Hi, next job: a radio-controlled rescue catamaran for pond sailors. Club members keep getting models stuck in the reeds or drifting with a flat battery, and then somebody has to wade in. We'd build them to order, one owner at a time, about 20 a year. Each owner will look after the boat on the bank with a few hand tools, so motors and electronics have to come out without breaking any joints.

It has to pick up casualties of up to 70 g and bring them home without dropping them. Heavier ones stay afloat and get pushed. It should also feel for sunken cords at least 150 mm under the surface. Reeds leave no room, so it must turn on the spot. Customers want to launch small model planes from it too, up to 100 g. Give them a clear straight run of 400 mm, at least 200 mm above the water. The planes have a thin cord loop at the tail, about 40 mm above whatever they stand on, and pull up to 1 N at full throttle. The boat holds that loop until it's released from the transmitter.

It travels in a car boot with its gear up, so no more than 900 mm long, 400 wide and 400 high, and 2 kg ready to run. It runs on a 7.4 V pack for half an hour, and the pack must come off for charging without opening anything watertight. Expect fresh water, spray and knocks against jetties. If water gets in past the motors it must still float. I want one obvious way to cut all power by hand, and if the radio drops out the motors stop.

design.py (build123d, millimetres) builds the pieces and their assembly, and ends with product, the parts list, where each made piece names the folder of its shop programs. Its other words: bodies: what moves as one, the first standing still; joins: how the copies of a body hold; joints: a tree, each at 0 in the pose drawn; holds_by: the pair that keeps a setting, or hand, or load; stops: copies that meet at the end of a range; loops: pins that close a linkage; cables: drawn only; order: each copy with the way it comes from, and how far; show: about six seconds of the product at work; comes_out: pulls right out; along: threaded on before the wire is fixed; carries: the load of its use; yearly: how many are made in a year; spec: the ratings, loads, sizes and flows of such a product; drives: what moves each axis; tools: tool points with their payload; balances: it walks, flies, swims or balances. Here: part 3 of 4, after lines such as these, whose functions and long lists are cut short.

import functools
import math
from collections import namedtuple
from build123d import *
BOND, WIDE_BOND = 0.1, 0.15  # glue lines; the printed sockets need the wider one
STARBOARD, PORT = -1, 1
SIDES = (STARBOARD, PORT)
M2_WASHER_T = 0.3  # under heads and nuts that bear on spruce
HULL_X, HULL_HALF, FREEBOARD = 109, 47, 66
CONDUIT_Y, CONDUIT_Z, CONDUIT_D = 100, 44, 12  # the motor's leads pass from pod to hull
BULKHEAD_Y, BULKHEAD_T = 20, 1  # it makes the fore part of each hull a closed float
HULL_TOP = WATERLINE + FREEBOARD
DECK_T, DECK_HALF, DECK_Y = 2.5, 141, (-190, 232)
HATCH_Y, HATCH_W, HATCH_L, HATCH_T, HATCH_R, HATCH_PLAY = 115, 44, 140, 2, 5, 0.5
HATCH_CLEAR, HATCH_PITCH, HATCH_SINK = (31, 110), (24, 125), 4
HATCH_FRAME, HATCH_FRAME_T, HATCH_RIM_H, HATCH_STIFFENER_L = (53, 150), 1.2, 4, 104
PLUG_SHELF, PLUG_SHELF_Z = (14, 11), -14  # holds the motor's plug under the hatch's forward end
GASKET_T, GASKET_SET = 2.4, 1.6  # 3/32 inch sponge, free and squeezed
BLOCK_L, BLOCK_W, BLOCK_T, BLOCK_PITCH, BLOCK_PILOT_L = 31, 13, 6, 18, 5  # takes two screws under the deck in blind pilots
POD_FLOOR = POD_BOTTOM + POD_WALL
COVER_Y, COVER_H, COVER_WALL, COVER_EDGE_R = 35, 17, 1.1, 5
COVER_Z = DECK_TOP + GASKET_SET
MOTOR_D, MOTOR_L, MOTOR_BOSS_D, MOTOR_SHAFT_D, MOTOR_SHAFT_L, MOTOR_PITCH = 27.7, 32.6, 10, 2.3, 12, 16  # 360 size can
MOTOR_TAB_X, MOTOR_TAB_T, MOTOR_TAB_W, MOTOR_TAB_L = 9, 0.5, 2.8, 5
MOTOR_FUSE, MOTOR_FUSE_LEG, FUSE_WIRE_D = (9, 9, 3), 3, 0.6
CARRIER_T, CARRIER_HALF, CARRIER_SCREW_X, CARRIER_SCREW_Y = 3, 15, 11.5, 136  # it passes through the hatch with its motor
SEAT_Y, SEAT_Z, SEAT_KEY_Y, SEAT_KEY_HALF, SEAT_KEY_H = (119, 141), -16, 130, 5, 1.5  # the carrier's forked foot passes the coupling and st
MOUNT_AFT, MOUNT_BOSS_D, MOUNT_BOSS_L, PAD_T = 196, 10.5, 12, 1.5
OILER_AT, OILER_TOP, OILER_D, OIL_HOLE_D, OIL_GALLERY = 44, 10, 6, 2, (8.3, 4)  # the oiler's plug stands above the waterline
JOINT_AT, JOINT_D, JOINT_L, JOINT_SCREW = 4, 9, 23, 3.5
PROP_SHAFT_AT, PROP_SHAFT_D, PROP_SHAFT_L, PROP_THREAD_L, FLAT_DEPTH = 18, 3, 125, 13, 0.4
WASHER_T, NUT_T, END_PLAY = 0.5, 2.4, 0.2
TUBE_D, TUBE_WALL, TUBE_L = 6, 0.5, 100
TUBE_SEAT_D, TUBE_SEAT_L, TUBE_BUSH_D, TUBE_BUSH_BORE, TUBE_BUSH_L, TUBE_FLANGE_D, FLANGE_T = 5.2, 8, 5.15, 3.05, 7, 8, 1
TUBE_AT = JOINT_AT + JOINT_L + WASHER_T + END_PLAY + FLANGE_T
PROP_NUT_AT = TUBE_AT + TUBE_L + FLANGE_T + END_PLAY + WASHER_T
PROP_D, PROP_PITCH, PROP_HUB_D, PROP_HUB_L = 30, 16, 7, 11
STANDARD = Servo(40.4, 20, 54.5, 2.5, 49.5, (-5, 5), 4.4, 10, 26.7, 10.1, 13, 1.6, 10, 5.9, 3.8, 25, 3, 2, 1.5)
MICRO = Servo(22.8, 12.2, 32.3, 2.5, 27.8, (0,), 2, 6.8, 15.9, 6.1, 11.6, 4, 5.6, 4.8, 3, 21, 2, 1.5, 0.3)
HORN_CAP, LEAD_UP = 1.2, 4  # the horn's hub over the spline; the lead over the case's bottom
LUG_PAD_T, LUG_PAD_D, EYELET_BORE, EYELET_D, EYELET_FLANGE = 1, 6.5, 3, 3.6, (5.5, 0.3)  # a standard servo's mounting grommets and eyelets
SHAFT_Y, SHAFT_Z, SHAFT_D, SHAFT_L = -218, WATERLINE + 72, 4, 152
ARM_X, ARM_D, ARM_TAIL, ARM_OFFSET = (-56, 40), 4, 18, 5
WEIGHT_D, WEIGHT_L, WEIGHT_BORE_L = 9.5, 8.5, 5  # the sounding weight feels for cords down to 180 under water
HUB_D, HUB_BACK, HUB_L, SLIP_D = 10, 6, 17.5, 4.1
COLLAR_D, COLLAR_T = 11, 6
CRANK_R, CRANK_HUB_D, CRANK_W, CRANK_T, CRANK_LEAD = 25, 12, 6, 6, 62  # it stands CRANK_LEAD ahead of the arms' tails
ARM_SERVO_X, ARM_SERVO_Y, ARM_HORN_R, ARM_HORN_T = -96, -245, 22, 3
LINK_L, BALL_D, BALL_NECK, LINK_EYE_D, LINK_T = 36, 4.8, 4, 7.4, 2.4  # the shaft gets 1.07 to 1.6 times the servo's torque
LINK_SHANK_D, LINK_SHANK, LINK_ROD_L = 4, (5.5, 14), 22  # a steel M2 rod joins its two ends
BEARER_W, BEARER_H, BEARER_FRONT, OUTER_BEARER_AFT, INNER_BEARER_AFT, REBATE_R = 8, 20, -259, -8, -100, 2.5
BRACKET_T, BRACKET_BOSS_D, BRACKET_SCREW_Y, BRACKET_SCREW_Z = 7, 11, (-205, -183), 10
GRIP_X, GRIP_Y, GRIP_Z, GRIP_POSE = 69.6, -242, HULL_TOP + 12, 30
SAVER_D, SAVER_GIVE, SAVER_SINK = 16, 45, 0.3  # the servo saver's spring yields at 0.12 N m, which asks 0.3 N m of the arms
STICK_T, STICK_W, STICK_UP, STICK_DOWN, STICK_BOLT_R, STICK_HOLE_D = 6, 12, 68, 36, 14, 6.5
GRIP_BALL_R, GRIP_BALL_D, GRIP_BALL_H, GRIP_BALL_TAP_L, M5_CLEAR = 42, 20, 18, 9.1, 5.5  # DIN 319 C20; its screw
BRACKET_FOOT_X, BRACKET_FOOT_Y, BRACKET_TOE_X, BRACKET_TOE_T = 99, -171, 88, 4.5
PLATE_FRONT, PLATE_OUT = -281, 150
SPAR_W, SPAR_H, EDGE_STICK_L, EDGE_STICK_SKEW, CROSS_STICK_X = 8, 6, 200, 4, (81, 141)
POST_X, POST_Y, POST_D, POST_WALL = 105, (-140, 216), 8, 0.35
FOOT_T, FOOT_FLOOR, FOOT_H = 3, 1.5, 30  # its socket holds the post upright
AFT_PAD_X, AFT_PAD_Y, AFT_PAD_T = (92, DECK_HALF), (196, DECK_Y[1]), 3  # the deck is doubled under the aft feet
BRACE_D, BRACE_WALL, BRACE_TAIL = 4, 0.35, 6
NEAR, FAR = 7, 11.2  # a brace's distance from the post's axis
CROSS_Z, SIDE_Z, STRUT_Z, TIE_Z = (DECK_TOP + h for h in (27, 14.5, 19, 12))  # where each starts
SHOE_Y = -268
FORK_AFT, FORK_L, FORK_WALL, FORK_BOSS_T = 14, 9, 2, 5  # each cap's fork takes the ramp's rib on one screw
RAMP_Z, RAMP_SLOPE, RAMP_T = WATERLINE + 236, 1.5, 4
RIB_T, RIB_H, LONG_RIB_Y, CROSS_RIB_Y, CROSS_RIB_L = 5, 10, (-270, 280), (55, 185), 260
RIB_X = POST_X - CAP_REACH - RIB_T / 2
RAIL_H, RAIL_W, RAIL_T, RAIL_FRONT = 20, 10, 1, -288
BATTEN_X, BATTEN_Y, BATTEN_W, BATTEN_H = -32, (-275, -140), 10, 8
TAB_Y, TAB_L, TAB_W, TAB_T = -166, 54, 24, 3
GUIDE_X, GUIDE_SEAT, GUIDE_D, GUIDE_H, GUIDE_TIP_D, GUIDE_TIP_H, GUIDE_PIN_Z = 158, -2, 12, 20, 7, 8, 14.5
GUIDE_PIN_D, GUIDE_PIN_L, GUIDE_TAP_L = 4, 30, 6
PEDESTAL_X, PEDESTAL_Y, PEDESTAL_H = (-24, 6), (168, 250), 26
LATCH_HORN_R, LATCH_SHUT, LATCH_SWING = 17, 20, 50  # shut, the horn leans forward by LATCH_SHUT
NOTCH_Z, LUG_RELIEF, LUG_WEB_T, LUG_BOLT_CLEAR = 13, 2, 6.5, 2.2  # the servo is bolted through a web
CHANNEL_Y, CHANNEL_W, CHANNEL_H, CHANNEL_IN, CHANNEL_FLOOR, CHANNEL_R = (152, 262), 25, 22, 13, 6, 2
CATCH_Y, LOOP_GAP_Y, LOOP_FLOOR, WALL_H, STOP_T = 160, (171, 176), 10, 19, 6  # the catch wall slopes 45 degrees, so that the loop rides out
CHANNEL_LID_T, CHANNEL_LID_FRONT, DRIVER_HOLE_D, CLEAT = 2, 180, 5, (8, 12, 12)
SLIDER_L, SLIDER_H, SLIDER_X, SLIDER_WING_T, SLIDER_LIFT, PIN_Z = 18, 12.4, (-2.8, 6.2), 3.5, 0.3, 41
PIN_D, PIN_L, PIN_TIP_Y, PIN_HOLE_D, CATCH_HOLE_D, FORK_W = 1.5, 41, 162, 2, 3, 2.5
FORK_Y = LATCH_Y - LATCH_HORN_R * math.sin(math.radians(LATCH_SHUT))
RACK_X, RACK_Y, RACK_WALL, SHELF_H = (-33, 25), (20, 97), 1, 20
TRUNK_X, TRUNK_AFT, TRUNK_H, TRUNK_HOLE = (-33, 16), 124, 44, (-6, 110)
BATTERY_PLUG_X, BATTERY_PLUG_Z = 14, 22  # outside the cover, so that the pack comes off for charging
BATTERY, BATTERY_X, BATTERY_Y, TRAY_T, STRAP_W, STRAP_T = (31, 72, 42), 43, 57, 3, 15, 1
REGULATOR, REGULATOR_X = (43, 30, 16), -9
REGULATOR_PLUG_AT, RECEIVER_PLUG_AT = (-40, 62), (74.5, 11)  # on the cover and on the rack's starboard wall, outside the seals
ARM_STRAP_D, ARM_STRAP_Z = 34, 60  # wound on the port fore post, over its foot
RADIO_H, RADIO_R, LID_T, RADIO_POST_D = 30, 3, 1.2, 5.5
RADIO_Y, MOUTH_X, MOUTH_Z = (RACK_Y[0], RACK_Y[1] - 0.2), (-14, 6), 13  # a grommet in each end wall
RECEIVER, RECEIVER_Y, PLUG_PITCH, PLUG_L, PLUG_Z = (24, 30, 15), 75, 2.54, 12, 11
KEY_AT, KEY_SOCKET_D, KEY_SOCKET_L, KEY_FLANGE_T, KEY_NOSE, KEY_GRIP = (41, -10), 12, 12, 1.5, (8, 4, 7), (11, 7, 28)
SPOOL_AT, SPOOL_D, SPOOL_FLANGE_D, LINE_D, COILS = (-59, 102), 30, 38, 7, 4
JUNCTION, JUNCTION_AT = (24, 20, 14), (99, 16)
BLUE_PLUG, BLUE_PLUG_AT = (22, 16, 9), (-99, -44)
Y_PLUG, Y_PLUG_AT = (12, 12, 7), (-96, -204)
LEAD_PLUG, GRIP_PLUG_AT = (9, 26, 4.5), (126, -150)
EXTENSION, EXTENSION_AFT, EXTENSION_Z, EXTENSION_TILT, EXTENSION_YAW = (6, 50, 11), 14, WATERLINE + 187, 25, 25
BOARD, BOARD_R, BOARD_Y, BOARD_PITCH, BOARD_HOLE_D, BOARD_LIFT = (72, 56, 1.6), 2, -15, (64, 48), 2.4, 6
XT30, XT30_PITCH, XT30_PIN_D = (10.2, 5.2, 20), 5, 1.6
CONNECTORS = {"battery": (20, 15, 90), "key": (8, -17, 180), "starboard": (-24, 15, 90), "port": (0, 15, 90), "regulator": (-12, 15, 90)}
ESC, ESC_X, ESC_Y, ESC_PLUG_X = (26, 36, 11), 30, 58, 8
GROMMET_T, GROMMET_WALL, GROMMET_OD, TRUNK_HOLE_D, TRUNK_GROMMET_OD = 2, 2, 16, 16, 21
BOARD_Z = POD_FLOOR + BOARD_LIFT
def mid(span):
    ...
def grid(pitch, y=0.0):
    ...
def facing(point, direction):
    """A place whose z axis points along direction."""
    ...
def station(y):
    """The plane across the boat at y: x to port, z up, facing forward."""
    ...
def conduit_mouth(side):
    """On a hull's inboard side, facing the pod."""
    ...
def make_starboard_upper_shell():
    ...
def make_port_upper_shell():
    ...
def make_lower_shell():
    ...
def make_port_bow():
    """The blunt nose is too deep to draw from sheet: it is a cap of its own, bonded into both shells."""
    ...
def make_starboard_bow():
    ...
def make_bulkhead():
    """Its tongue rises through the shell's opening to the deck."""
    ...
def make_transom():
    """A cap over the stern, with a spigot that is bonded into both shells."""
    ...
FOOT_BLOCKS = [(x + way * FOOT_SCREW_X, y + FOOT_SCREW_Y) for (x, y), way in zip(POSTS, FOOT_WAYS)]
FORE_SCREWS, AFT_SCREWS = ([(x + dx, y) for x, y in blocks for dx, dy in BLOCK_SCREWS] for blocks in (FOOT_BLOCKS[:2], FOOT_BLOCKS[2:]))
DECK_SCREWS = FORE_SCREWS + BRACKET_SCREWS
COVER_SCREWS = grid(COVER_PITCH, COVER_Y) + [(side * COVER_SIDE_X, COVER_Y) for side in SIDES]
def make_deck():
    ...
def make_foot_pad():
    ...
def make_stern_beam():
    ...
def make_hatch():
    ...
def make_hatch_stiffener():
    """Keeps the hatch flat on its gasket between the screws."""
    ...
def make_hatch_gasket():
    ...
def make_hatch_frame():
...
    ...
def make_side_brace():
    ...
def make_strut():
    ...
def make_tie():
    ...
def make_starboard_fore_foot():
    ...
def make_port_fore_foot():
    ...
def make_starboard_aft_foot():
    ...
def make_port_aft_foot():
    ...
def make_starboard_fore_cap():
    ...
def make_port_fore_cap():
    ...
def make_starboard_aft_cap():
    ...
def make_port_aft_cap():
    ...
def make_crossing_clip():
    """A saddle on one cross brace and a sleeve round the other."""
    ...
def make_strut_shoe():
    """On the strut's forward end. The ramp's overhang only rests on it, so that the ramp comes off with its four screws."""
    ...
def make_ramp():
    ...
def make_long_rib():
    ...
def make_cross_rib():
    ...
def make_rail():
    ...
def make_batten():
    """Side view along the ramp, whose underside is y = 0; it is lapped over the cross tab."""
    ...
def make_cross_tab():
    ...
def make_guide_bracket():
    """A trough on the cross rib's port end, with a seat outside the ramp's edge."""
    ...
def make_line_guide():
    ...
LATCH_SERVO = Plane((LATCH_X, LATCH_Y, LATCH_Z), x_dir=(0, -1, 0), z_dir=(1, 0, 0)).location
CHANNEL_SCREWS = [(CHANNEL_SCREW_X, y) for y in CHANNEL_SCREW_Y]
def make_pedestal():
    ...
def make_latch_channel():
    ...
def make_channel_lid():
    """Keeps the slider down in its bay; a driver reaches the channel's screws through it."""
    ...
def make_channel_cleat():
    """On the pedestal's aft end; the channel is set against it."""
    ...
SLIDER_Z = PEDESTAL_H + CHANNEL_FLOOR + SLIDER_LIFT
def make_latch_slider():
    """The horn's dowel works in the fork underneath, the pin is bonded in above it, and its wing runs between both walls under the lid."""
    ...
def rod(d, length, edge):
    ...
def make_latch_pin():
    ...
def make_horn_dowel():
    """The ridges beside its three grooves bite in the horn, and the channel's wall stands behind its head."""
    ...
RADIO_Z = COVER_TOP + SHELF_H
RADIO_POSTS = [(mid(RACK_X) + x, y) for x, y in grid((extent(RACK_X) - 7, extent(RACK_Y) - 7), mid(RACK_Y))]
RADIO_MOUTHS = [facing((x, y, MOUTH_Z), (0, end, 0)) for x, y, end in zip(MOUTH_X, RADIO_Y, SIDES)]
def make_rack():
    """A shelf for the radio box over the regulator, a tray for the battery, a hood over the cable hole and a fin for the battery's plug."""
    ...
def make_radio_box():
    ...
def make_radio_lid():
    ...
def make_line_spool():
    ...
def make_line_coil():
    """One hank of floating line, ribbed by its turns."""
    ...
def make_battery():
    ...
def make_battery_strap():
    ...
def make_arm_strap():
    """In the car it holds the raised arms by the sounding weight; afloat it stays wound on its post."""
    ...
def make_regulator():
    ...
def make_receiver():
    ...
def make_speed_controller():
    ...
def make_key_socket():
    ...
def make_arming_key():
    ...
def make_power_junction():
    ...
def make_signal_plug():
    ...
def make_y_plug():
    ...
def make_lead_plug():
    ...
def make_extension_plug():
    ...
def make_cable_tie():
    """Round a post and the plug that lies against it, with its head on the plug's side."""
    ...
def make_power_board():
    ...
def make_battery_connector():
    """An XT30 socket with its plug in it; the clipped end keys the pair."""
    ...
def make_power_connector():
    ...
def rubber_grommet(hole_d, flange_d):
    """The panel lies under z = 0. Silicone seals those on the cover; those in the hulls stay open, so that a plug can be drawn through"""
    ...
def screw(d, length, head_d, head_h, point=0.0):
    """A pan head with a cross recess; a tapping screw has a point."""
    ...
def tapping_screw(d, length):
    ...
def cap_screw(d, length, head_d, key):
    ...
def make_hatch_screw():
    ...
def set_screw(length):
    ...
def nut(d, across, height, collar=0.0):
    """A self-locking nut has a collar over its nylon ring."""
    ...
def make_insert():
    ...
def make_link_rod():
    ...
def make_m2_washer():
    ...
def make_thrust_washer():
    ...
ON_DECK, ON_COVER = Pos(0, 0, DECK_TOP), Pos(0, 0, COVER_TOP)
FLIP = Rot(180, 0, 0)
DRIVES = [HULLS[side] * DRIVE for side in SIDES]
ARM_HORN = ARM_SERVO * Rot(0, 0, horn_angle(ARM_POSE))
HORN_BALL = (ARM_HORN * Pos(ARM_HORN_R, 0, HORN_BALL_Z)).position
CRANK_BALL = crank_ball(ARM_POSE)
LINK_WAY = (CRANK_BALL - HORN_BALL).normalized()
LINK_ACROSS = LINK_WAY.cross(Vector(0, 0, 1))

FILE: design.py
LINK = Plane(HORN_BALL, x_dir=LINK_ACROSS, z_dir=LINK_ACROSS.cross(LINK_WAY)).location
LINK_ENDS = [LINK, LINK * Pos(0, LINK_L, 0) * Rot(0, 90, 180)]
CRANK = ARMS * Rot(CRANK_LEAD, 0, 0) * Plane((CRANK_X, 0, 0), x_dir=(0, 0, 1), z_dir=(1, 0, 0)).location
ARM_PLACES = [ARMS * Pos(x, -ARM_OFFSET, 0) for x in ARM_X]
ARM_TIP = ARM_PLACES[1] * facing(arm_path() @ 1, arm_path() % 1)
SERVO_LUGS = [place * Pos(x, y) for place in (ARM_SERVO, GRIP_SERVO) for x, y in lug_holes(STANDARD)]
GRIP_HORN = GRIP_SERVO * Rot(0, 0, GRIP_POSE - 90)
STICK = GRIP_HORN * Pos(0, 0, horn_face(STANDARD))
LATCH_HORN = RAMP * LATCH_SERVO * Rot(0, 0, LATCH_SHUT - 90)
LATCH_LUGS = [RAMP * LATCH_SERVO * Pos(x, y) for x, y in lug_holes(MICRO)]
DOWEL = LATCH_HORN * Pos(LATCH_HORN_R, 0, horn_face(MICRO) - MICRO.horn_t)
GUIDE = RAMP * Pos(GUIDE_X, CROSS_RIB_Y[1], GUIDE_SEAT)  # aft of the aircraft's loop, where no wing passes
BOARD_PLACE = Pos(0, BOARD_Y, BOARD_Z)
CONNECTOR_PLACES = {name: BOARD_PLACE * Pos(x, y, BOARD[2]) * Rot(0, 0, turn) for name, (x, y, turn) in CONNECTORS.items()}
BATTERY_PLUG = ON_COVER * Plane((BATTERY_PLUG_X, TRUNK_AFT - RACK_WALL - XT30[1] / 2, BATTERY_PLUG_Z), x_dir=(0, 0, 1), z_dir=(1, 0, 0)).location
MOTOR_FUSE_PLACE = Pos(-MOTOR_TAB_X - (MOTOR_TAB_T + FUSE_WIRE_D) / 2 - 0.1, 0, -MOTOR_L - MOTOR_TAB_L / 2)
MOTOR_PLUG = Plane((-XT30[2] / 2, HATCH_Y - HATCH_CLEAR[1] / 2 + PLUG_SHELF[1] / 2, FREEBOARD + PLUG_SHELF_Z + XT30[1] / 2), x_dir=(0, 1, 0), z_dir=(1, 0, 0)).location
REGULATOR_PLUG = ON_COVER * Plane((*REGULATOR_PLUG_AT, XT30[1] / 2), x_dir=(1, 0, 0), z_dir=(0, 1, 0)).location
LEAD_PLUGS = [*[Pos(side * ESC_PLUG_X, ESC_Y, POD_FLOOR) for side in SIDES], ON_DECK * Pos(*GRIP_PLUG_AT),
              ON_COVER * Plane((RACK_X[0], *RECEIVER_PLUG_AT), x_dir=(0, 0, 1), z_dir=(-1, 0, 0)).location]
FORK_SCREWS = [fork * facing((RIB_T / 2 + WIDE_BOND + FORK_WALL, 0, 0), (1, 0, 0)) for fork in FORKS]
FORK_INSERTS = [fork * facing((-RIB_T / 2 - WIDE_BOND - FORK_BOSS_T, 0, 0), (-1, 0, 0)) for fork in FORKS]
CARRIER_SEATS = [HULLS[side] * Pos(x, y, SEAT_Z) for side in SIDES for x, y in CARRIER_SCREWS]
RECEIVER_PLACE = Pos(MOUTH_X[0], RECEIVER_Y, RADIO_Z + RACK_WALL)
TIED_AT = Pos(-POST_X, POST_Y[1], EXTENSION_Z) * Rot(0, 0, EXTENSION_YAW)
EXTENSION_PLACE = TIED_AT * Rot(EXTENSION_TILT, 0, 0) * Pos(-POST_D / 2 - EXTENSION[0] / 2, EXTENSION_AFT, 0)


def lengthwise(x, z=0.0):
    """For a piece drawn in side view: its x runs aft, its y up, and its thickness to port from x."""
    return Plane((x, 0, z), x_dir=(0, 1, 0), z_dir=(1, 0, 0)).location


if __name__ == "__main__":
    lower_shell, bulkhead, transom, foot_pad = make_lower_shell(), make_bulkhead(), make_transom(), make_foot_pad()
    hatch, hatch_gasket, hatch_frame, screw_block = make_hatch(), make_hatch_gasket(), make_hatch_frame(), make_screw_block()
    motor_mount, skeg, stern_tube, tube_bush = make_motor_mount(), make_skeg(), make_stern_tube(), make_tube_bush()
    motor, motor_shaft, capacitor, universal_joint = make_motor(), make_motor_shaft(), make_motor_capacitor(), make_universal_joint()
    motor_carrier, motor_fuse, insert = make_motor_carrier(), make_motor_fuse(), make_insert()
    propeller_shaft, thrust_washer, grommet = make_propeller_shaft(), make_thrust_washer(), rubber_grommet(CONDUIT_D, GROMMET_OD)
    hatch_stiffener, cover_boss, lug_grommet, lug_eyelet = make_hatch_stiffener(), make_cover_boss(), make_lug_grommet(), make_lug_eyelet()
    bow_servo, bow_servo_output, shaft_bush, link_ball = make_bow_servo(), make_bow_servo_output(), make_shaft_bush(), make_link_ball()
    arm, arm_hub, ball_link = make_arm(), make_arm_hub(), make_ball_link()
    fore_post, aft_post, cross_brace, side_brace, strut = make_fore_post(), make_aft_post(), make_cross_brace(), make_side_brace(), make_strut()
    crossing_clip, strut_shoe = make_crossing_clip(), make_strut_shoe()
    long_rib, cross_rib, line_coil = make_long_rib(), make_cross_rib(), make_line_coil()
    speed_controller, power_connector, xt30_pair, lead_plug = make_speed_controller(), make_power_connector(), make_battery_connector(), make_lead_plug()
    short_screw, middle_screw, long_screw = tapping_screw(2.2, 6.5), tapping_screw(2.2, 9.5), tapping_screw(2.2, 13)
    servo_screw, hatch_screw, motor_screw = tapping_screw(2.9, 13), make_hatch_screw(), cap_screw(2.5, 6, 4.5, 2)
    m2_short, m2_long, m3_screw, m5_screw = screw(2, 8, 4, 1.6), screw(2, 12, 4, 1.6), screw(3, 10, 5.6, 2.4), screw(5, 14, 9.5, 3.7)
    m2_washer, m2_nut, m3_nut = make_m2_washer(), nut(2, 4, 1.6, 0.6), nut(3, 5.5, NUT_T)
    carrier_screw, rib_screw, oiler_plug = screw(3, 6, 5.6, 2.4), screw(3, 12, 5.6, 2.4), tapping_screw(2.9, 6.5)
    horn_screw, short_set_screw, long_set_screw = screw(3, 5, 5.6, 2.4), set_screw(3), set_screw(4)
    hatch_places = [Pos(side * HULL_X, HATCH_Y, HULL_TOP) for side in SIDES]
    tail = Pos(0, 0, -BRACE_TAIL)

    assembly = Compound(children=[
        *[HULLS[side] * lower_shell for side in SIDES],  # Lower shell
        HULLS[STARBOARD] * make_starboard_upper_shell(),  # Starboard upper shell-1
        HULLS[PORT] * make_port_upper_shell(),  # Port upper shell-1
        HULLS[STARBOARD] * make_starboard_bow(),  # Starboard bow-1
        HULLS[PORT] * make_port_bow(),  # Port bow-1
        *[HULLS[side] * Pos(0, BULKHEAD_Y) * Rot(0, 0, 180 * (side < 0)) * station(BULKHEAD_T / 2).location * bulkhead for side in SIDES],  # Bulkhead
        *[HULLS[side] * transom for side in SIDES],  # Transom
        Pos(0, 0, HULL_TOP) * make_deck(),  # Deck-1
        *[place * hatch_frame for place in hatch_places],  # Hatch frame
        *[place * Pos(0, 0, (GASKET_SET - GASKET_T) / 2) * hatch_gasket for place in hatch_places],  # Hatch gasket
        *[place * Pos(0, 0, GASKET_SET) * hatch for place in hatch_places],  # Hatch
        *[place * Pos(0, -HATCH_STIFFENER_L / 2, GASKET_SET - SPAR_W / 2) * lengthwise(0) * hatch_stiffener for place in hatch_places],  # Hatch stiffener
        *[place * Pos(x, y, GASKET_SET + HATCH_T) * hatch_screw for place in hatch_places for x, y in grid(HATCH_PITCH)],  # Hatch screw
        *[Pos(x, y, HULL_TOP - BLOCK_T) * screw_block for x, y in FOOT_BLOCKS],  # Screw block
        Pos(BRACKET_FOOT_X, BRACKET_FOOT_Y, HULL_TOP - BLOCK_T) * screw_block,  # Screw block-5
        *[ON_DECK * place * foot_pad for place in (Pos(0, 0, AFT_PAD_T) * Rot(0, 180, 0), Pos(0, 0, 0))],  # Foot pad
        ON_DECK * Pos(-AFT_PAD_X[0], DECK_Y[1] - SPAR_W / 2, SPAR_H / 2) * make_stern_beam(),  # Stern beam-1
        Pos(0, 0, 0) * make_pod(),  # Pod-1
        *[Pos(x, y, HULL_TOP) * cover_boss for x, y in COVER_SCREWS[4:]],  # Cover boss
        *[HULLS[side] * conduit_mouth(side) * Pos(0, 0, GROMMET_T / 2 + BOND / 2) * grommet for side in SIDES],  # Grommet
        ON_DECK * Pos(0, 0, (GASKET_SET - GASKET_T) / 2) * make_cover_gasket(),  # Cover gasket-1
        Pos(0, 0, COVER_Z) * make_cover(),  # Cover-1
        *[Pos(x, y, COVER_Z + COVER_WALL) * middle_screw for x, y in COVER_SCREWS],  # Cover screw

        *[HULLS[side] * motor_mount for side in SIDES],  # Motor mount
        *[place * insert for place in CARRIER_SEATS],  # Mount insert
        *[HULLS[side] * Pos(0, OILER.Y, OILER_TOP) * oiler_plug for side in SIDES],  # Oiler plug
        *[HULLS[side] * motor_carrier for side in SIDES],  # Motor carrier
        *[place * Pos(0, 0, CARRIER_T) * carrier_screw for place in CARRIER_SEATS],  # Carrier screw
        *[HULLS[side] * skeg for side in SIDES],  # Skeg
        *[place * motor for place in DRIVES],  # Motor
        *[place * motor_shaft for place in DRIVES],  # Motor shaft
        *[place * Pos(0, 0, 1.5 - MOTOR_L - MOTOR_TAB_L) * capacitor for place in DRIVES],  # Motor capacitor
        *[place * MOTOR_FUSE_PLACE * motor_fuse for place in DRIVES],  # Motor fuse
        *[HULLS[side] * MOTOR_PLUG * xt30_pair for side in SIDES],  # Motor connector
        *[place * Pos(side * MOTOR_PITCH / 2, 0, CARRIER_T) * motor_screw for place in DRIVES for side in SIDES],  # Motor screw
        *[place * Pos(0, 0, JOINT_AT) * universal_joint for place in DRIVES],  # Universal joint
        *[place * facing((0, -r - 3, JOINT_AT + z), (0, -1, 0)) * short_set_screw for place in DRIVES for r, z in ((MOTOR_SHAFT_D / 2, JOINT_SCREW), (PROP_SHAFT_D / 2 - FLAT_DEPTH, JOINT_L - JOINT_SCREW))],  # Joint set screw
        *[place * Pos(0, 0, TUBE_AT) * stern_tube for place in DRIVES],  # Stern tube
        *[place * end * tube_bush for place in DRIVES for end in (Pos(0, 0, TUBE_AT - FLANGE_T), Pos(0, 0, TUBE_AT + TUBE_L + FLANGE_T) * FLIP)],  # Tube bush
        *[place * Pos(0, 0, PROP_SHAFT_AT) * propeller_shaft for place in DRIVES],  # Propeller shaft
        *[place * Pos(0, 0, z) * thrust_washer for place in DRIVES for z in (JOINT_AT + JOINT_L, PROP_NUT_AT - WASHER_T)],  # Thrust washer
        *[place * Pos(0, 0, PROP_NUT_AT) * m3_nut for place in DRIVES],  # Lock nut
        DRIVES[0] * Pos(0, 0, PROP_NUT_AT + NUT_T) * make_right_hand_propeller(),  # Right hand propeller-1

        DRIVES[1] * Pos(0, 0, PROP_NUT_AT + NUT_T) * make_left_hand_propeller(),  # Left hand propeller-1

        lengthwise(OUTER_BEARER_X - BEARER_W / 2, HULL_TOP) * make_outer_bearer(),  # Outer bearer-1
        lengthwise(INNER_BEARER_X - BEARER_W / 2, HULL_TOP) * make_inner_bearer(),  # Inner bearer-1
        *[place * bow_servo for place in (ARM_SERVO, GRIP_SERVO)],  # Bow servo
        *[place * bow_servo_output for place in (ARM_HORN, GRIP_HORN)],  # Bow servo output
        *[place * lug_grommet for place in SERVO_LUGS],  # Lug grommet
        *[place * lug_eyelet for place in SERVO_LUGS],  # Lug eyelet
        *[place * Pos(0, 0, STANDARD.lug_t + LUG_PAD_T) * servo_screw for place in SERVO_LUGS],  # Bow servo screw
        ARM_HORN * make_arm_horn(),  # Arm horn-1
        *[place * Pos(0, 0, horn_face(STANDARD)) * horn_screw for place in (ARM_HORN, GRIP_HORN * Pos(0, 0, -SAVER_SINK))],  # Horn screw
        *[place * link_ball for place in (Pos(HORN_BALL), facing(CRANK_BALL, (1, 0, 0)))],  # Link ball
        *[place * ball_link for place in LINK_ENDS],  # Ball link
        LINK * facing((0, (LINK_L + LINK_ROD_L) / 2, 0), (0, 1, 0)) * make_link_rod(),  # Link rod-1
        ARM_HORN * Pos(ARM_HORN_R, 0, HORN_BALL_Z + BALL_NECK + ARM_HORN_T) * m2_short,  # Horn ball screw-1
        CRANK * Pos(CRANK_R, 0, CRANK_T) * m2_long,  # Crank ball screw-1
        CRANK * make_crank(),  # Crank-1
        Pos(0, 0, 0) * make_starboard_bracket(),  # Starboard bracket-1
        *[facing((STARBOARD_BRACKET_X - BRACKET_T + FOOT_T, y, HULL_TOP + z), (1, 0, 0)) * middle_screw for y, z in BRACKET_PILOTS],  # Bracket screw
        Pos(0, 0, 0) * make_port_bracket(),  # Port bracket-1
        ON_DECK * Pos(*BRACKET_TOE, SPAR_H + BRACKET_TOE_T) * long_screw,  # Toe screw-1
        *[facing((x - side * FLANGE_T, SHAFT_Y, SHAFT_Z), (side, 0, 0)) * shaft_bush for side, x in zip(SIDES, (STARBOARD_BRACKET_X, PORT_BRACKET_X))],  # Shaft bush
        ARMS * make_cross_shaft(),  # Cross shaft-1
        ARMS * Pos(COLLAR_X - COLLAR_T / 2, 0, 0) * Rot(0, 90, 0) * make_collar(),  # Collar-1
        *[ARMS * Pos(x, HUB_BACK, 0) * Rot(90, 0, 0) * arm_hub for x in ARM_X],  # Arm hub
        *[place * arm for place in ARM_PLACES],  # Arm
        ARM_TIP * Pos(0, 0, -WEIGHT_BORE_L) * make_sounding_weight(),  # Sounding weight-1
        *[ARMS * facing((mid(span), FLAT_Y + 4, 0), (0, 1, 0)) * long_set_screw for span in SHAFT_FLATS],  # Shaft set screw
        *[place * facing((0, -ARM_D / 2 - 4, 0), (0, -1, 0)) * long_set_screw for place in ARM_PLACES],  # Arm set screw

        GRIP_HORN * make_saver_hub(),  # Saver hub-1
        GRIP_HORN * make_grip_horn(),  # Grip horn-1
        STICK * make_grip_stick(),  # Grip stick-1
        *[STICK * Pos(x, y, STICK_T) * m2_washer for x, y in STICK_BOLTS],  # Stick washer
        *[STICK * Pos(x, y, STICK_T + M2_WASHER_T) * m2_long for x, y in STICK_BOLTS],  # Stick bolt
        *[STICK * Pos(x, y, -STANDARD.horn_t) * FLIP * m2_nut for x, y in STICK_BOLTS],  # Stick nut
        STICK * Pos(*GRIP_BALL_AT, STICK_T) * make_grip_ball(),  # Grip ball-1
        STICK * Pos(*GRIP_BALL_AT) * FLIP * m5_screw,  # Grip ball screw-1
        Pos(0, 0, HULL_TOP) * make_bow_plate(),  # Bow plate-1
        ON_DECK * Pos(PLATE_OUT - SPAR_W / 2, PLATE_FRONT, SPAR_H / 2) * Rot(0, 0, 90 + EDGE_STICK_SKEW) * make_edge_stick(),  # Edge stick-1
        ON_DECK * Pos(CROSS_STICK_X[0], PLATE_FRONT + SPAR_W / 2, SPAR_H / 2) * make_cross_stick(),  # Cross stick-1

        FEET[0] * make_starboard_fore_foot(),  # Starboard fore foot-1
        FEET[1] * make_port_fore_foot(),  # Port fore foot-1
        FEET[2] * make_starboard_aft_foot(),  # Starboard aft foot-1
        FEET[3] * make_port_aft_foot(),  # Port aft foot-1
        *[ON_DECK * Pos(x, y, FOOT_T) * middle_screw for x, y in DECK_SCREWS],  # Deck screw
        *[ON_DECK * Pos(x, y, AFT_PAD_T + FOOT_T) * long_screw for x, y in AFT_SCREWS],  # Pad screw
        *[place * Pos(0, 0, FOOT_FLOOR) * fore_post for place in FEET[:2]],  # Fore post
        *[place * Pos(0, 0, FOOT_FLOOR) * aft_post for place in FEET[2:]],  # Aft post
        CAPS[0] * make_starboard_fore_cap(),  # Starboard fore cap-1
        CAPS[1] * make_port_fore_cap(),  # Port fore cap-1
        CAPS[2] * make_starboard_aft_cap(),  # Starboard aft cap-1
        CAPS[3] * make_port_aft_cap(),  # Port aft cap-1
        *[place * insert for place in FORK_INSERTS],  # Cap insert
        *[place * rib_screw for place in FORK_SCREWS],  # Rib bolt
        *[low * tail * cross_brace for low, high in CROSS_BRACES],  # Cross brace
        *[Pos(0, y, CROSS_Z + CROSS_RISE / 2) * Rot(0, 0, 90) * crossing_clip for y in POST_Y],  # Crossing clip
        TIE.low * tail * make_tie(),  # Tie-1
        *[low * tail * side_brace for low, high in SIDE_BRACES],  # Side brace
        *[low * tail * strut for low, high in STRUTS],  # Strut
        *[Pos(side * (POST_X + FAR), SHOE_Y, SHOE_Z) * strut_shoe for side in SIDES],  # Strut shoe

        *[RAMP * lengthwise(side * RIB_X - RIB_T / 2, -RAMP_T) * long_rib for side in SIDES],  # Long rib
        *[RAMP * Pos(0, 0, -RAMP_T) * station(y + RIB_T / 2).location * cross_rib for y in CROSS_RIB_Y],  # Cross rib
        RAMP * Pos(0, 0, -RAMP_T) * make_ramp(),  # Ramp-1
        RAMP * Plane((0, RAIL_FRONT, 0), x_dir=(0, 0, 1), z_dir=(0, 1, 0)).location * make_rail(),  # Rail-1
        RAMP * Pos(-TAB_L / 2, TAB_Y, -RAMP_T - TAB_T) * make_cross_tab(),  # Cross tab-1
        RAMP * lengthwise(BATTEN_X - BATTEN_W / 2, -RAMP_T) * make_batten(),  # Batten-1
        GUIDE * Pos(0, 0, -GUIDE_SEAT) * make_guide_bracket(),  # Guide bracket-1
        GUIDE * make_line_guide(),  # Line guide-1
        GUIDE * facing((-GUIDE_PIN_L / 2, 0, GUIDE_PIN_Z), (1, 0, 0)) * rod(GUIDE_PIN_D, GUIDE_PIN_L, 0.4),  # Guide pin-1
        GUIDE * Pos(0, 0, -5) * FLIP * m3_screw,  # Guide screw-1
        RAMP * make_pedestal(),  # Pedestal-1
        RAMP * LATCH_SERVO * make_latch_servo(),  # Latch servo-1
        LATCH_HORN * make_latch_servo_output(),  # Latch servo output-1
        LATCH_HORN * make_latch_horn(),  # Latch horn-1
        LATCH_HORN * Pos(0, 0, horn_face(MICRO)) * screw(2, 4, 4, 1.6),  # Latch horn screw-1
        DOWEL * FLIP * make_horn_dowel(),  # Horn dowel-1
        *[place * FLIP * m2_long for place in LATCH_LUGS],  # Latch servo bolt
        *[place * Pos(0, 0, MICRO.lug_t + LUG_WEB_T) * m2_washer for place in LATCH_LUGS],  # Latch servo washer
        *[place * Pos(0, 0, MICRO.lug_t + LUG_WEB_T + M2_WASHER_T) * m2_nut for place in LATCH_LUGS],  # Latch servo nut
        RAMP * Pos(0, 0, PEDESTAL_H) * make_latch_channel(),  # Latch channel-1
        *[RAMP * Pos(x, y, PEDESTAL_H + CHANNEL_FLOOR) * long_screw for x, y in CHANNEL_SCREWS],  # Channel screw
        RAMP * Pos(0, 0, PEDESTAL_H + WALL_H) * make_channel_lid(),  # Channel lid-1
        RAMP * Pos(-(CHANNEL_W + CLEAT[0]) / 2, PEDESTAL_Y[1] - CLEAT[1] / 2, PEDESTAL_H) * make_channel_cleat(),  # Channel cleat-1
        RAMP * Pos(0, FORK_Y, SLIDER_Z) * make_latch_slider(),  # Latch slider-1
        RAMP * facing((0, PIN_TIP_Y, PIN_Z), (0, 1, 0)) * make_latch_pin(),  # Latch pin-1

        BOARD_PLACE * make_power_board(),  # Power board-1
        *[BOARD_PLACE * Pos(x, y, BOARD[2]) * short_screw for x, y in grid(BOARD_PITCH)],  # Board screw
        *[place * power_connector for place in CONNECTOR_PLACES.values()],  # Power connector
        *[Pos(side * ESC_X, ESC_Y, POD_FLOOR) * speed_controller for side in SIDES],  # Speed controller
        ON_COVER * make_rack(),  # Rack-1
        ON_COVER * Pos(*TRUNK_HOLE, (RACK_WALL - COVER_WALL + GROMMET_T) / 2) * rubber_grommet(TRUNK_HOLE_D, TRUNK_GROMMET_OD),  # Cover grommet-1
        BATTERY_PLUG * xt30_pair,  # Battery connector-1
        REGULATOR_PLUG * xt30_pair,  # Regulator connector-1
        ON_COVER * Pos(REGULATOR_X, RACK_Y[0] + REGULATOR[1] / 2, RACK_WALL) * make_regulator(),  # Regulator-1
        ON_COVER * Pos(BATTERY_X, BATTERY_Y, TRAY_T) * make_battery(),  # Battery-1
        ON_COVER * Pos(0, BATTERY_Y) * make_battery_strap(),  # Battery strap-1
        Pos(0, 0, RADIO_Z) * make_radio_box(),  # Radio box-1
        *[Pos(0, 0, RADIO_Z) * mouth * grommet for mouth in RADIO_MOUTHS],  # Radio grommet
        RECEIVER_PLACE * make_receiver(),  # Receiver-1
        Pos(0, 0, RADIO_Z + RADIO_H) * make_radio_lid(),  # Radio lid-1
        *[Pos(x, y, RADIO_Z + RADIO_H + LID_T) * short_screw for x, y in RADIO_POSTS],  # Lid screw
        ON_COVER * Pos(*KEY_AT) * make_key_socket(),  # Key socket-1
        ON_COVER * Pos(*KEY_AT, KEY_FLANGE_T) * make_arming_key(),  # Arming key-1
        ON_COVER * Pos(*SPOOL_AT) * make_line_spool(),  # Line spool-1
        *[ON_COVER * Pos(*SPOOL_AT, PAD_T + (k + 0.5) * LINE_D) * line_coil for k in range(0, COILS, 2)],  # Red line
        *[ON_COVER * Pos(*SPOOL_AT, PAD_T + (k + 0.5) * LINE_D) * line_coil for k in range(1, COILS, 2)],  # Yellow line
        ON_DECK * Pos(*JUNCTION_AT) * make_power_junction(),  # Power junction-1
        ON_DECK * Pos(*BLUE_PLUG_AT) * make_signal_plug(),  # Signal plug-1
        Pos(*Y_PLUG_AT, HULL_TOP) * make_y_plug(),  # Y plug-1
        *[place * lead_plug for place in LEAD_PLUGS],  # Lead plug
        EXTENSION_PLACE * make_extension_plug(),  # Extension plug-1
        TIED_AT * Rot((EXTENSION_TILT - 90) / 2, 0, 0) * make_cable_tie(),  # Cable tie-1
        FEET[1] * Pos(0, 0, ARM_STRAP_Z) * make_arm_strap(),  # Arm strap-1
    ])


# ---------------------------------------------------------------- product

def each(name, *numbers):
    return [f"{name}-{n}" for n in numbers]


def first(name, count):
    return each(name, *range(1, count + 1))


def xyz(vector):
    return [round(v, 3) for v in vector]


def spot(place, x=0.0, y=0.0, z=0.0):
    return xyz((place * Pos(x, y, z)).position)


def way(place, x=0.0, y=0.0, z=1.0):
    return [round(v, 5) for v in (place * Pos(x, y, z)).position - place.position]


def made(material, finish, *names):
    return {name: {"folder": name.lower().replace(" ", "_"), "material": material, "finish": finish} for name in names}


def unit(name, material, finish, grams, **more):
    return {"bought": name, "material": material, "finish": finish, "grams": grams, **more}


def standard(size, *names):
    return {name: {"bought": size, "finish": "stainless steel"} for name in names}


def tapped(d, pitch, start, end, male=False):
    return {"male": male, "d": d, "pitch": pitch, "from": list(start), "to": list(end)}


def spline_thread(servo, pitch):
    top = horn_face(servo) - HORN_CAP
    return tapped(servo.screw, pitch, (0, 0, top), (0, 0, round(top - servo.spline_h - 1, 1)))


def put(copies, direction=None, travel=30, **more):
    step = {"put": [copies] if isinstance(copies, str) else copies, **more}
    return {**step, "from": list(direction), "travel": travel} if direction else step


def bonded(kind, piece, *others):
    return [[piece, other, kind] for other in others]


def on(place, *points):
    return [(place * Pos(*point)).position for point in points]


def lead(d, colours, across, *runs):
    """Wires side by side along runs of points; they start spread along across, and keep flat through the bends."""
    points = [Vector(*point) for run in runs for point in run]
    legs = [(b - a).normalized() for a, b in zip(points, points[1:])]
    ways = [legs[0], *[(a + b).normalized() for a, b in zip(legs, legs[1:])], legs[-1]]
    spreads = [Vector(*across)]
    for w in ways:
        spreads.append((spreads[-1] - w * spreads[-1].dot(w)).normalized())
    return [{"d": d, "finish": f"{colour} plastic",
             "through": [["boat", xyz(p + s * d * (k - (len(colours) - 1) / 2)), xyz(w)] for p, w, s in zip(points, ways, spreads[1:])]}
            for k, colour in enumerate(colours)]


ABOVE, BELOW, AHEAD, ASTERN, FROM_PORT, FROM_STARBOARD = (0, 0, 1), (0, 0, -1), (0, -1, 0), (0, 1, 0), (1, 0, 0), (-1, 0, 0)
OUTWARD, INWARD, SHAFT_UP, RAMP_UP, RAMP_AHEAD = way(DRIVE), way(DRIVE, z=-1), way(DRIVE, y=-1, z=0), way(RAMP), way(RAMP, y=-1, z=0)
NAMES = {STARBOARD: "starboard", PORT: "port"}
PROPELLERS = {STARBOARD: "Right hand propeller-1", PORT: "Left hand propeller-1"}
# The servos' seams, outputs and lead entries are greased against spray
BOW_SERVO = "hobby servo standard 55 g, metal gears, 1 N m"
LATCH_SERVO_NAME = "hobby servo micro 9 g, plastic gears, 0.15 N m"
LUG_MOUNT = "servo mounting bush of rubber with brass eyelet, M3"
MOTOR = "small brushed DC motor 360, 12 V 13 W, 12500 rpm free"
BALL_LINK = "ball link M2 with a 4.8 mm M2 ball"
SERVO_SAVER = f"servo saver, spring torque limiter 0.12 N m, for a 25-tooth spline, holes at {STICK_BOLT_R} mm"
ARMING_KEY = "arming loop key with panel socket, 30 A"
YELLOW, WHITE, BLACK = "#e6c832", "#f4f4f6", "#1c1c22"
ALLOY, STRONG_ALLOY = "aluminium 6061-T6", "aluminium 7075-T6"

POST_NAMES = [*first("Fore post", 2), *first("Aft post", 2)]
FOOT_NAMES, CAP_NAMES = ([f"{NAMES[side].title()} {end} {kind}" for end in ("fore", "aft") for side in SIDES] for kind in ("foot", "cap"))

PIECES = {
    **made("ABS", f"{YELLOW} plastic", "Lower shell", "Starboard upper shell", "Port upper shell"),
    **made("PA12", f"{YELLOW} paint", "Transom"),
    **made("PA12", f"{WHITE} paint", "Starboard bow", "Port bow"),
    **made("PA12", "#d5d6e2 paint", "Pod", "Skeg"),
    **made("PA12", f"{WHITE} plastic", "Hatch frame", "Cover boss", "Motor mount", "Motor carrier", "Latch slider", "Line spool"),
    **made("ABS", "#d5d6e2 plastic", "Cover"),
    **made("plywood", f"{YELLOW} paint", "Deck", "Hatch", "Foot pad"),
    **made("plywood", "plywood", "Bulkhead", "Screw block"),
    **made("plywood", "maple", "Bow plate", "Cross tab", "Channel lid", "Grip stick"),  # maple-faced
    **made("foam", "black foam", "Hatch gasket", "Cover gasket"),
    **made("foam", "#ffffff foam", "Ramp"),
    **made("spruce", "spruce", "Outer bearer", "Inner bearer", "Edge stick", "Cross stick", "Long rib", "Cross rib", "Batten", "Pedestal", "Latch channel",
           "Hatch stiffener", "Stern beam", "Channel cleat"),
    **made("PA12", f"{BLACK} plastic", "Starboard bracket", "Port bracket", *FOOT_NAMES, *CAP_NAMES, "Crossing clip", "Strut shoe", "Rack"),
    **made("PA12", "#8a8ea6 plastic", "Radio box", "Radio lid", "Guide bracket"),
    **made(ALLOY, "black anodised", "Fore post", "Aft post", "Cross brace", "Side brace", "Strut", "Tie", "Crank", "Collar", "Arm hub"),
    **made(ALLOY, "aluminium", "Line guide"),
    **made(STRONG_ALLOY, "black anodised", "Cross shaft"),
    **made(STRONG_ALLOY, "aluminium", "Arm"),
    **made("aluminium 6063-T6", "aluminium", "Rail"),
    **made("brass C260", "brass", "Stern tube"),
    **made("brass C360", "brass", "Sounding weight"),
    **made("phosphor bronze", "bronze", "Tube bush"),
    **made("acetal (POM)", "black plastic", "Shaft bush"),
    **made("stainless steel 316", "stainless steel", "Propeller shaft", "Latch pin"),
    **made("FR4", "green plastic", "Power board"),
    "Motor": unit(MOTOR, "steel", "zinc steel", 54.5, threads=[tapped(2.5, 0.45, (side * MOTOR_PITCH / 2, 0, 0), (side * MOTOR_PITCH / 2, 0, -4)) for side in SIDES]),
    "Motor shaft": unit(MOTOR, "steel", "steel", 0.5),
    "Motor capacitor": unit("ceramic capacitor 470 nF 50 V", "ceramic", "orange plastic", 0.3),
    "Motor fuse": unit("resettable fuse 1.35 A hold, 2.7 A trip, 30 V", "epoxy", "yellow plastic", 0.4),
    "Universal joint": unit("universal joint 9 x 23, bores 2.3 and 3", "brass", "brass", 8,
                            threads=[tapped(3, 0.5, (0, -1, z), (0, -JOINT_D / 2, z)) for z in (JOINT_SCREW, JOINT_L - JOINT_SCREW)]),
    **{f"{hand} hand propeller": unit(f"boat propeller {PROP_D} x {PROP_PITCH}, three blades, M3, {hand.lower()} hand", "PA6", "black plastic", 1.5,
                                      threads=[tapped(3, 0.5, (0, 0, 0), (0, 0, PROP_HUB_L))]) for hand in ("Right", "Left")},
    "Bow servo": unit(BOW_SERVO, "pa6, glass-filled", "#23233a plastic", 53.8),
    "Lug grommet": unit(LUG_MOUNT, "rubber", "black rubber", 0.06, flexible=True),
    "Lug eyelet": unit(LUG_MOUNT, "brass", "brass", 0.15),
    "Bow servo output": unit(BOW_SERVO, "brass", "brass", 1.2, threads=[spline_thread(STANDARD, 0.5)]),
    "Arm horn": unit(f"aluminium single horn for a 25-tooth spline, hole at {ARM_HORN_R} mm", ALLOY, "aluminium", 1.4),
    "Saver hub": unit(SERVO_SAVER, "pa6, glass-filled", "black plastic", 1.5),
    "Grip horn": unit(SERVO_SAVER, "pa6, glass-filled", "black plastic", 1),
    "Latch servo": unit(LATCH_SERVO_NAME, "pa6, glass-filled", "#23233a plastic", 8.3),
    "Latch servo output": unit(LATCH_SERVO_NAME, "brass", "brass", 0.69, threads=[spline_thread(MICRO, 0.4)]),
    "Latch horn": unit(f"single horn for a 21-tooth spline, hole at {LATCH_HORN_R} mm", "pom", "white plastic", 0.4),
    "Ball link": unit(BALL_LINK, "PA6", "#d8cfb8 plastic", 0.2, threads=[tapped(2, 0.4, (0, LINK_SHANK[1], 0), (0, LINK_SHANK[0] + 0.5, 0))]),
    "Link ball": unit(BALL_LINK, "brass", "nickel plated", 0.4, threads=[tapped(2, 0.4, (0, 0, -2), (0, 0, BALL_NECK))]),
    "Grip ball": unit("ball knob DIN 319 C20, M5, black", "phenolic plastic", "#4a4460 plastic", 5.5, threads=[tapped(5, 0.8, (0, 0, 0), (0, 0, GRIP_BALL_TAP_L))]),
    "Horn dowel": unit("grooved pin 2 x 6, round head, steel, ISO 8746", "mild steel", "zinc steel", 0.2),
    "Battery": unit("lithium polymer battery 7.4 V 3 Ah 2S with protection board and thermistor", "lithium cells", "#d8b81c plastic", 150),
    "Battery strap": unit("hook-and-loop strap 15 x 200", "fabric", "yellow fabric", 2, flexible=True),
    "Regulator": unit("potted step-down regulator module 7.4 V to 6 V 5 A", "epoxy", "#d8b81c plastic", 25),
    "Receiver": unit("radio receiver 2.4 GHz, 6 channels, 6 V, with failsafe and its servo plugs", "ABS", "black plastic", 10),
    "Speed controller": unit("brushed motor speed controller 20 A 7.4 V, reversible, waterproof", "aluminium", "blue anodised", 20),
    **{name: unit("XT30 connector, socket and plug, 30 A", "PA6", "yellow plastic", 2) for name in ("Power connector", "Battery connector", "Motor connector", "Regulator connector")},
    "Key socket": unit(ARMING_KEY, "PA6", "#c8c8d4 plastic", 2),
    "Arming key": unit(ARMING_KEY, "PA6", "#d8243c plastic", 3),
    "Power junction": unit("sealed two-pole junction connector 6 V 5 A", "PA6", f"{BLACK} plastic", 5),
    "Signal plug": unit("sealed servo lead connector", "PA6", "#8fc8ee plastic", 2),
    "Y plug": unit("servo Y connector, signal and power", "PA6", f"{BLACK} plastic", 1),
    "Lead plug": unit("servo lead connector, socket and plug, keyed", "PA6", "#c8c8d4 plastic", 1),
    "Extension plug": unit("servo extension connector with safety clip", "PA6", f"{BLACK} plastic", 2),
    "Cable tie": unit("cable tie 2.5 x 100, nylon, 80 N", "pa66", f"{BLACK} plastic", 0.3, flexible=True),
    "Arm strap": unit("hook-and-loop strap 15 x 800", "fabric", "yellow fabric", 8, flexible=True),
    "Red line": unit("floating tow line 3 mm, hank of five turns", "PP", "#e0283c plastic", 3),
    "Yellow line": unit("floating tow line 3 mm, hank of five turns", "PP", f"{YELLOW} plastic", 3),
    **{name: unit("rubber grommet for a 12 mm hole, 12 x 8, 2 mm panel", "rubber", finish, 0.95, flexible=True)
       for name, finish in (("Grommet", "black rubber"), ("Radio grommet", "#8a8ea6 rubber"))},
    "Cover grommet": unit("rubber grommet for a 16 mm hole, 16 x 12, 2 mm panel", "rubber", "black rubber", 1.44, flexible=True),
    "Thrust washer": {"bought": "NYLON M3"},
    **standard("WOOD 2x10", "Hatch screw"),
    **standard("TAPPING 2.2x6.5", "Board screw", "Lid screw"),
    **standard("TAPPING 2.2x9.5", "Bracket screw", "Cover screw", "Deck screw"),
    **standard("TAPPING 2.2x13", "Toe screw", "Pad screw", "Channel screw"),
    **standard("TAPPING 2.9x6.5", "Oiler plug"),
    **standard("TAPPING 2.9x13", "Bow servo screw"),
    # Machine screws without a self-locking nut, and all set screws, go in with removable thread locker
    **standard("ISO7045 M2x4", "Latch horn screw"),
    **standard("ISO7045 M2x8", "Horn ball screw"),
    **standard("ROD M2x22", "Link rod"),
    **standard("ISO7045 M2x12", "Crank ball screw", "Stick bolt", "Latch servo bolt"),
    **standard("ISO4762 M2.5x6", "Motor screw"),
    **standard("ISO7045 M3x5", "Horn screw"),
    **standard("ISO7045 M3x6", "Carrier screw"),
    **standard("ISO7045 M3x10", "Guide screw"),
    **standard("ISO7045 M3x12", "Rib bolt"),
    **{name: {"bought": "INSERT M3x4"} for name in ("Mount insert", "Cap insert")},
    **standard("ISO7045 M5x14", "Grip ball screw"),
    **standard("ISO4026 M3x3", "Joint set screw"),
    **standard("ISO4026 M3x4", "Shaft set screw", "Arm set screw"),
    **standard("ISO7089 M2", "Stick washer", "Latch servo washer"),
    **standard("ISO10511 M2", "Stick nut", "Latch servo nut"),
    **standard("ISO4032 M3", "Lock nut"),  # jammed against the propeller's hub
    **standard("ISO2338 4x30", "Guide pin"),
}


def hull_joins(side, n):
    lower, upper, pair = f"Lower shell-{n}", f"{NAMES[side].title()} upper shell-1", (2 * n - 1, 2 * n)
    inside = [f"{NAMES[side].title()} bow-1", f"Bulkhead-{n}", f"Transom-{n}"]
    return [*bonded("glue", lower, upper, *inside, f"Motor mount-{n}", f"Skeg-{n}"), *bonded("glue", upper, *inside, "Pod-1", "Deck-1"),
            ["Deck-1", f"Bulkhead-{n}", "glue"], *bonded("press", f"Motor mount-{n}", *each("Mount insert", *pair)),
            *bonded("glue", f"Stern tube-{n}", f"Motor mount-{n}", f"Skeg-{n}", *each("Tube bush", *pair)),
            *bonded("solder", f"Motor-{n}", f"Motor capacitor-{n}", f"Motor fuse-{n}")]


def hull_steps(side, n):
    pair = (2 * n - 1, 2 * n)
    return [
        {"group": f"{NAMES[side]} motor", "steps": [
            put(f"Motor carrier-{n}"), put([f"Motor-{n}", f"Motor shaft-{n}"], INWARD), put(each("Motor screw", *pair), OUTWARD, 25),
            put(f"Motor capacitor-{n}", INWARD, 10), put(f"Motor fuse-{n}", SHAFT_UP, 10)]},
        {"group": f"{NAMES[side]} mount", "steps": [put(f"Motor mount-{n}"), put(each("Mount insert", *pair), ABOVE, 10)]},
        {"group": f"{NAMES[side]} stern tube", "steps": [put(f"Stern tube-{n}"), put(f"Tube bush-{pair[1]}", OUTWARD, 12)]},
        {"group": f"{NAMES[side]} hull", "steps": [
            put(f"Lower shell-{n}"), put(f"Skeg-{n}", BELOW), put(f"@{NAMES[side]} mount", ABOVE, 40),
            put(f"@{NAMES[side]} stern tube", OUTWARD, 130), put(f"Tube bush-{pair[0]}", INWARD, 12),
            put(f"Thrust washer-{pair[0]}", SHAFT_UP, 30), put(f"Universal joint-{n}", SHAFT_UP, 30), put(f"Propeller shaft-{n}", OUTWARD, 135),
            put(f"Joint set screw-{pair[1]}", SHAFT_UP, 10), put(f"Thrust washer-{pair[1]}", OUTWARD, 20),
            put(f"Lock nut-{n}", OUTWARD, 20), put(PROPELLERS[side], OUTWARD, 20), put(f"Oiler plug-{n}", ABOVE, 10),
            put([f"Bulkhead-{n}", f"Transom-{n}"], ABOVE, 40), put(f"{NAMES[side].title()} upper shell-1", ABOVE, 80),
            put(f"{NAMES[side].title()} bow-1", AHEAD, 20)]},
    ]


def motor_steps(side, n):
    """Each motor goes in, and comes out, through its hatch."""
    return [put(f"@{NAMES[side]} motor", path=[[v * 10 for v in INWARD], [0, 0, 100]]), put(each("Carrier screw", 2 * n - 1, 2 * n), ABOVE, 90),
            put(f"Joint set screw-{2 * n - 1}", SHAFT_UP, 10), put(f"Motor connector-{n}", ABOVE, 20)]


# Each brace, and the posts whose foot and cap it runs between.
BRACED = {"Cross brace-1": (0, 1), "Cross brace-2": (1, 0), "Cross brace-3": (2, 3), "Cross brace-4": (3, 2),
          "Side brace-1": (0, 2), "Side brace-2": (1, 3), "Strut-1": (2, 0), "Strut-2": (3, 1)}

JOINS = [
    *hull_joins(STARBOARD, 1), *hull_joins(PORT, 2),
    *bonded("glue", "Deck-1", "Pod-1", *first("Hatch frame", 2), *first("Screw block", 5), *first("Cover boss", 2), "Outer bearer-1", "Inner bearer-1", "Edge stick-1",
            *first("Foot pad", 2), "Stern beam-1"),
    *[[f"Hatch-{n}", f"Hatch stiffener-{n}", "glue"] for n in (1, 2)],
    *bonded("glue", "Starboard bow-1", "Outer bearer-1", "Inner bearer-1"),
    *bonded("glue", "Bow plate-1", "Port bow-1", "Edge stick-1", "Cross stick-1"),
    *bonded("solder", "Power board-1", *first("Power connector", 5)),
    *bonded("glue", "Cover-1", "Rack-1", "Key socket-1", "Line spool-1", "Regulator connector-1"),
    *bonded("glue", "Rack-1", "Radio box-1", "Battery connector-1", "Lead plug-4"),  # only one half of each connector is bonded
    *bonded("glue", "Pod-1", *first("Speed controller", 2), *first("Lead plug", 2)), ["Rack-1", "Regulator-1", "glue"], ["Radio box-1", "Receiver-1", "glue"],
    *bonded("glue", "Deck-1", "Power junction-1", "Signal plug-1", "Lead plug-3"), ["Starboard bow-1", "Y plug-1", "glue"],
    *[[f"Hatch frame-{n}", f"Motor connector-{n}", "glue"] for n in (1, 2)],
    *bonded("tie", "Battery strap-1", "Battery-1", "Rack-1"),  # it closes by hook and loop
    *bonded("linked", "Line spool-1", *first("Red line", 2), *first("Yellow line", 2)),
    ["Starboard bracket-1", "Shaft bush-1", "press"], ["Port bracket-1", "Shaft bush-2", "press"], ["Arm-2", "Sounding weight-1", "glue"],
    *[join for post, foot, cap in zip(POST_NAMES, FOOT_NAMES, CAP_NAMES) for join in bonded("glue", post, f"{foot}-1", f"{cap}-1")],
    *[[f"{cap}-1", f"Cap insert-{n}", "press"] for n, cap in enumerate(CAP_NAMES, 1)],
    *[join for name, (foot, cap) in BRACED.items() for join in bonded("glue", name, f"{FOOT_NAMES[foot]}-1", f"{CAP_NAMES[cap]}-1")],
    *[[f"Cross brace-{n}", f"Crossing clip-{(n + 1) // 2}", "glue"] for n in range(1, 5)],
    *[[f"Strut-{n}", f"Strut shoe-{n}", "glue"] for n in (1, 2)],
    *bonded("glue", "Tie-1", *[f"{foot}-1" for foot in FOOT_NAMES[2:]]),
    *bonded("tie", "Cable tie-1", "Extension plug-1", "Aft post-1"), ["Arm strap-1", "Fore post-2", "tie"],
    *[join for rib in first("Cross rib", 2) for join in bonded("glue", rib, *first("Long rib", 2))],
    *bonded("glue", "Ramp-1", *first("Long rib", 2), *first("Cross rib", 2), "Rail-1", "Cross tab-1", "Batten-1", "Pedestal-1"),
    ["Batten-1", "Cross tab-1", "glue"], ["Guide bracket-1", "Cross rib-2", "glue"], ["Line guide-1", "Guide pin-1", "glue"],
    ["Latch horn-1", "Horn dowel-1", "press"], ["Latch slider-1", "Latch pin-1", "glue"],
    ["Latch channel-1", "Channel lid-1", "glue"], ["Pedestal-1", "Channel cleat-1", "glue"],
]


def bow_servo_steps(n, place):
    mounts = [put([f"Lug grommet-{k}", f"Lug eyelet-{k}"], way(place, z=-1), 6) for k in range(4 * n - 3, 4 * n + 1)]
    return {"group": f"bow servo {n}", "steps": [put([f"Bow servo-{n}", f"Bow servo output-{n}"]), *mounts]}


ARMS_AFT = way(ARMS, y=1, z=0)
ORDER = [
    *hull_steps(STARBOARD, 1), *hull_steps(PORT, 2),
    {"group": "deck", "steps": [put("Deck-1"), put([*first("Hatch frame", 2), *first("Screw block", 5), *first("Cover boss", 2)], BELOW, 15),
                                put(first("Foot pad", 2), ABOVE, 10), put("Stern beam-1", ABOVE, 10)]},
    *[{"group": f"hatch {n}", "steps": [put(f"Hatch-{n}"), put(f"Hatch stiffener-{n}", BELOW, 10)]} for n in (1, 2)],
    {"group": "cover", "steps": [
        put("Cover-1"), put(["Rack-1", "Key socket-1", "Line spool-1"], ABOVE, 20), put("Cover grommet-1", BELOW, 10), put("Battery connector-1", FROM_PORT, 15),
        put(["Regulator connector-1", "Lead plug-4"], FROM_STARBOARD, 10)]},
    {"group": "board", "steps": [put("Power board-1"), put(first("Power connector", 5), ABOVE, 10)]},
    {"group": "radio", "steps": [
        put("Radio box-1"), put("Radio grommet-1", AHEAD, 10), put("Radio grommet-2", ASTERN, 10),
        put("Receiver-1", ABOVE, 35), put("Radio lid-1", ABOVE, 10), put(first("Lid screw", 4), ABOVE, 10)]},
    *[{"group": f"arm {n}", "steps": [put(f"Arm hub-{n}"), put(f"Arm-{n}", way(ARMS, z=-1), 30), put(f"Arm set screw-{n}", way(ARMS, y=-1, z=0), 10)]} for n in (1, 2)],
    bow_servo_steps(1, ARM_SERVO), bow_servo_steps(2, GRIP_SERVO),
    {"group": "grip", "steps": [
        put("Port bracket-1"), put("Shaft bush-2", FROM_STARBOARD, 10), put("@bow servo 2", FROM_STARBOARD, 35),
        put(each("Bow servo screw", 5, 6, 7, 8), FROM_STARBOARD, 15),
        {"group": "stick", "steps": [
            put("Grip stick-1"), put(["Grip horn-1", "Saver hub-1"], FROM_PORT, 10), put(first("Stick washer", 2), FROM_STARBOARD, 5),
            put(first("Stick bolt", 2), FROM_STARBOARD, 15), put(first("Stick nut", 2), FROM_PORT, 10),
            put("Grip ball-1", FROM_STARBOARD, 10), put("Grip ball screw-1", FROM_PORT, 15)]},
        put("@stick", FROM_STARBOARD, 10), put("Horn screw-2", FROM_STARBOARD, 15)]},
    {"group": "starboard bearing", "steps": [put("Starboard bracket-1"), put("Shaft bush-1", FROM_PORT, 10)]},
    {"group": "salvage gear", "steps": [
        put("Cross shaft-1"), put("@arm 1", FROM_STARBOARD, 35), put("@arm 2", FROM_PORT, 50), put("Sounding weight-1", way(ARM_TIP), 10),
        put("Crank-1", FROM_STARBOARD, 20), put("Collar-1", FROM_PORT, 20), put(first("Shaft set screw", 4), ARMS_AFT, 10),
        put("@starboard bearing", FROM_STARBOARD, 15), put("@grip", FROM_PORT, 60)]},
    {"group": "latch channel", "steps": [put("Latch channel-1"), put("Latch slider-1", RAMP_UP, 20), put("Latch pin-1", RAMP_AHEAD, 55), put("Channel lid-1", RAMP_UP, 10)]},
    {"group": "latch", "steps": [
        put("Pedestal-1"), put("Channel cleat-1", RAMP_UP, 10), put(["Latch servo-1", "Latch servo output-1"], FROM_STARBOARD, 25), put(first("Latch servo bolt", 2), FROM_STARBOARD, 15),
        put(first("Latch servo washer", 2), FROM_PORT, 20), put(first("Latch servo nut", 2), FROM_PORT, 20),
        {"group": "latch horn", "steps": [put("Latch horn-1"), put("Horn dowel-1", FROM_STARBOARD, 10)]},
        put("@latch horn", path=[[5, 0, 0], [v * 20 for v in RAMP_UP]]), put("Latch horn screw-1", FROM_PORT, 15),
        put("@latch channel", RAMP_UP, 25), put(first("Channel screw", 2), RAMP_UP, 30)]},
    {"group": "line guide", "steps": [put("Guide bracket-1"), put("Line guide-1", RAMP_UP, 10), put("Guide screw-1", way(RAMP, z=-1), 25), put("Guide pin-1", FROM_PORT, 30)]},
    {"group": "link", "steps": [
        put(["Ball link-1", "Link ball-1"]), put("Link rod-1", xyz(LINK_WAY), 12), put(["Ball link-2", "Link ball-2"], xyz(LINK_WAY), 12)]},
    *[{"group": f"cap {n}", "steps": [put(f"{cap}-1"), put(f"Cap insert-{n}", way(place), 10)]} for n, (cap, place) in enumerate(zip(CAP_NAMES, FORK_INSERTS), 1)],
    {"group": "ribs", "steps": [put("Cross rib-1"), put(first("Long rib", 2), way(RAMP, z=-1), 15), put("Cross rib-2", RAMP_UP, 15)]},
    {"group": "ramp", "steps": [put("Ramp-1"), put("Cross tab-1", way(RAMP, z=-1), 10), put("Batten-1", way(RAMP, z=-1), 10)]},
    put("Pod-1"), put("@starboard hull", FROM_STARBOARD), put("@port hull", FROM_PORT),
    *[put(f"Grommet-{n}", way(conduit_mouth(side)), 10) for n, side in enumerate(SIDES, 1)],
    put("@board", ABOVE, 60), put(first("Board screw", 4), ABOVE, 60), put([*first("Speed controller", 2), *first("Lead plug", 2)], ABOVE, 60),
    put("@deck", ABOVE, 20), *motor_steps(STARBOARD, 1), *motor_steps(PORT, 2),
    put([*first("Hatch gasket", 2), "Cover gasket-1"], ABOVE, 10), put("@hatch 1", ABOVE, 15), put("@hatch 2", ABOVE, 15), put("@cover", ABOVE, 10),
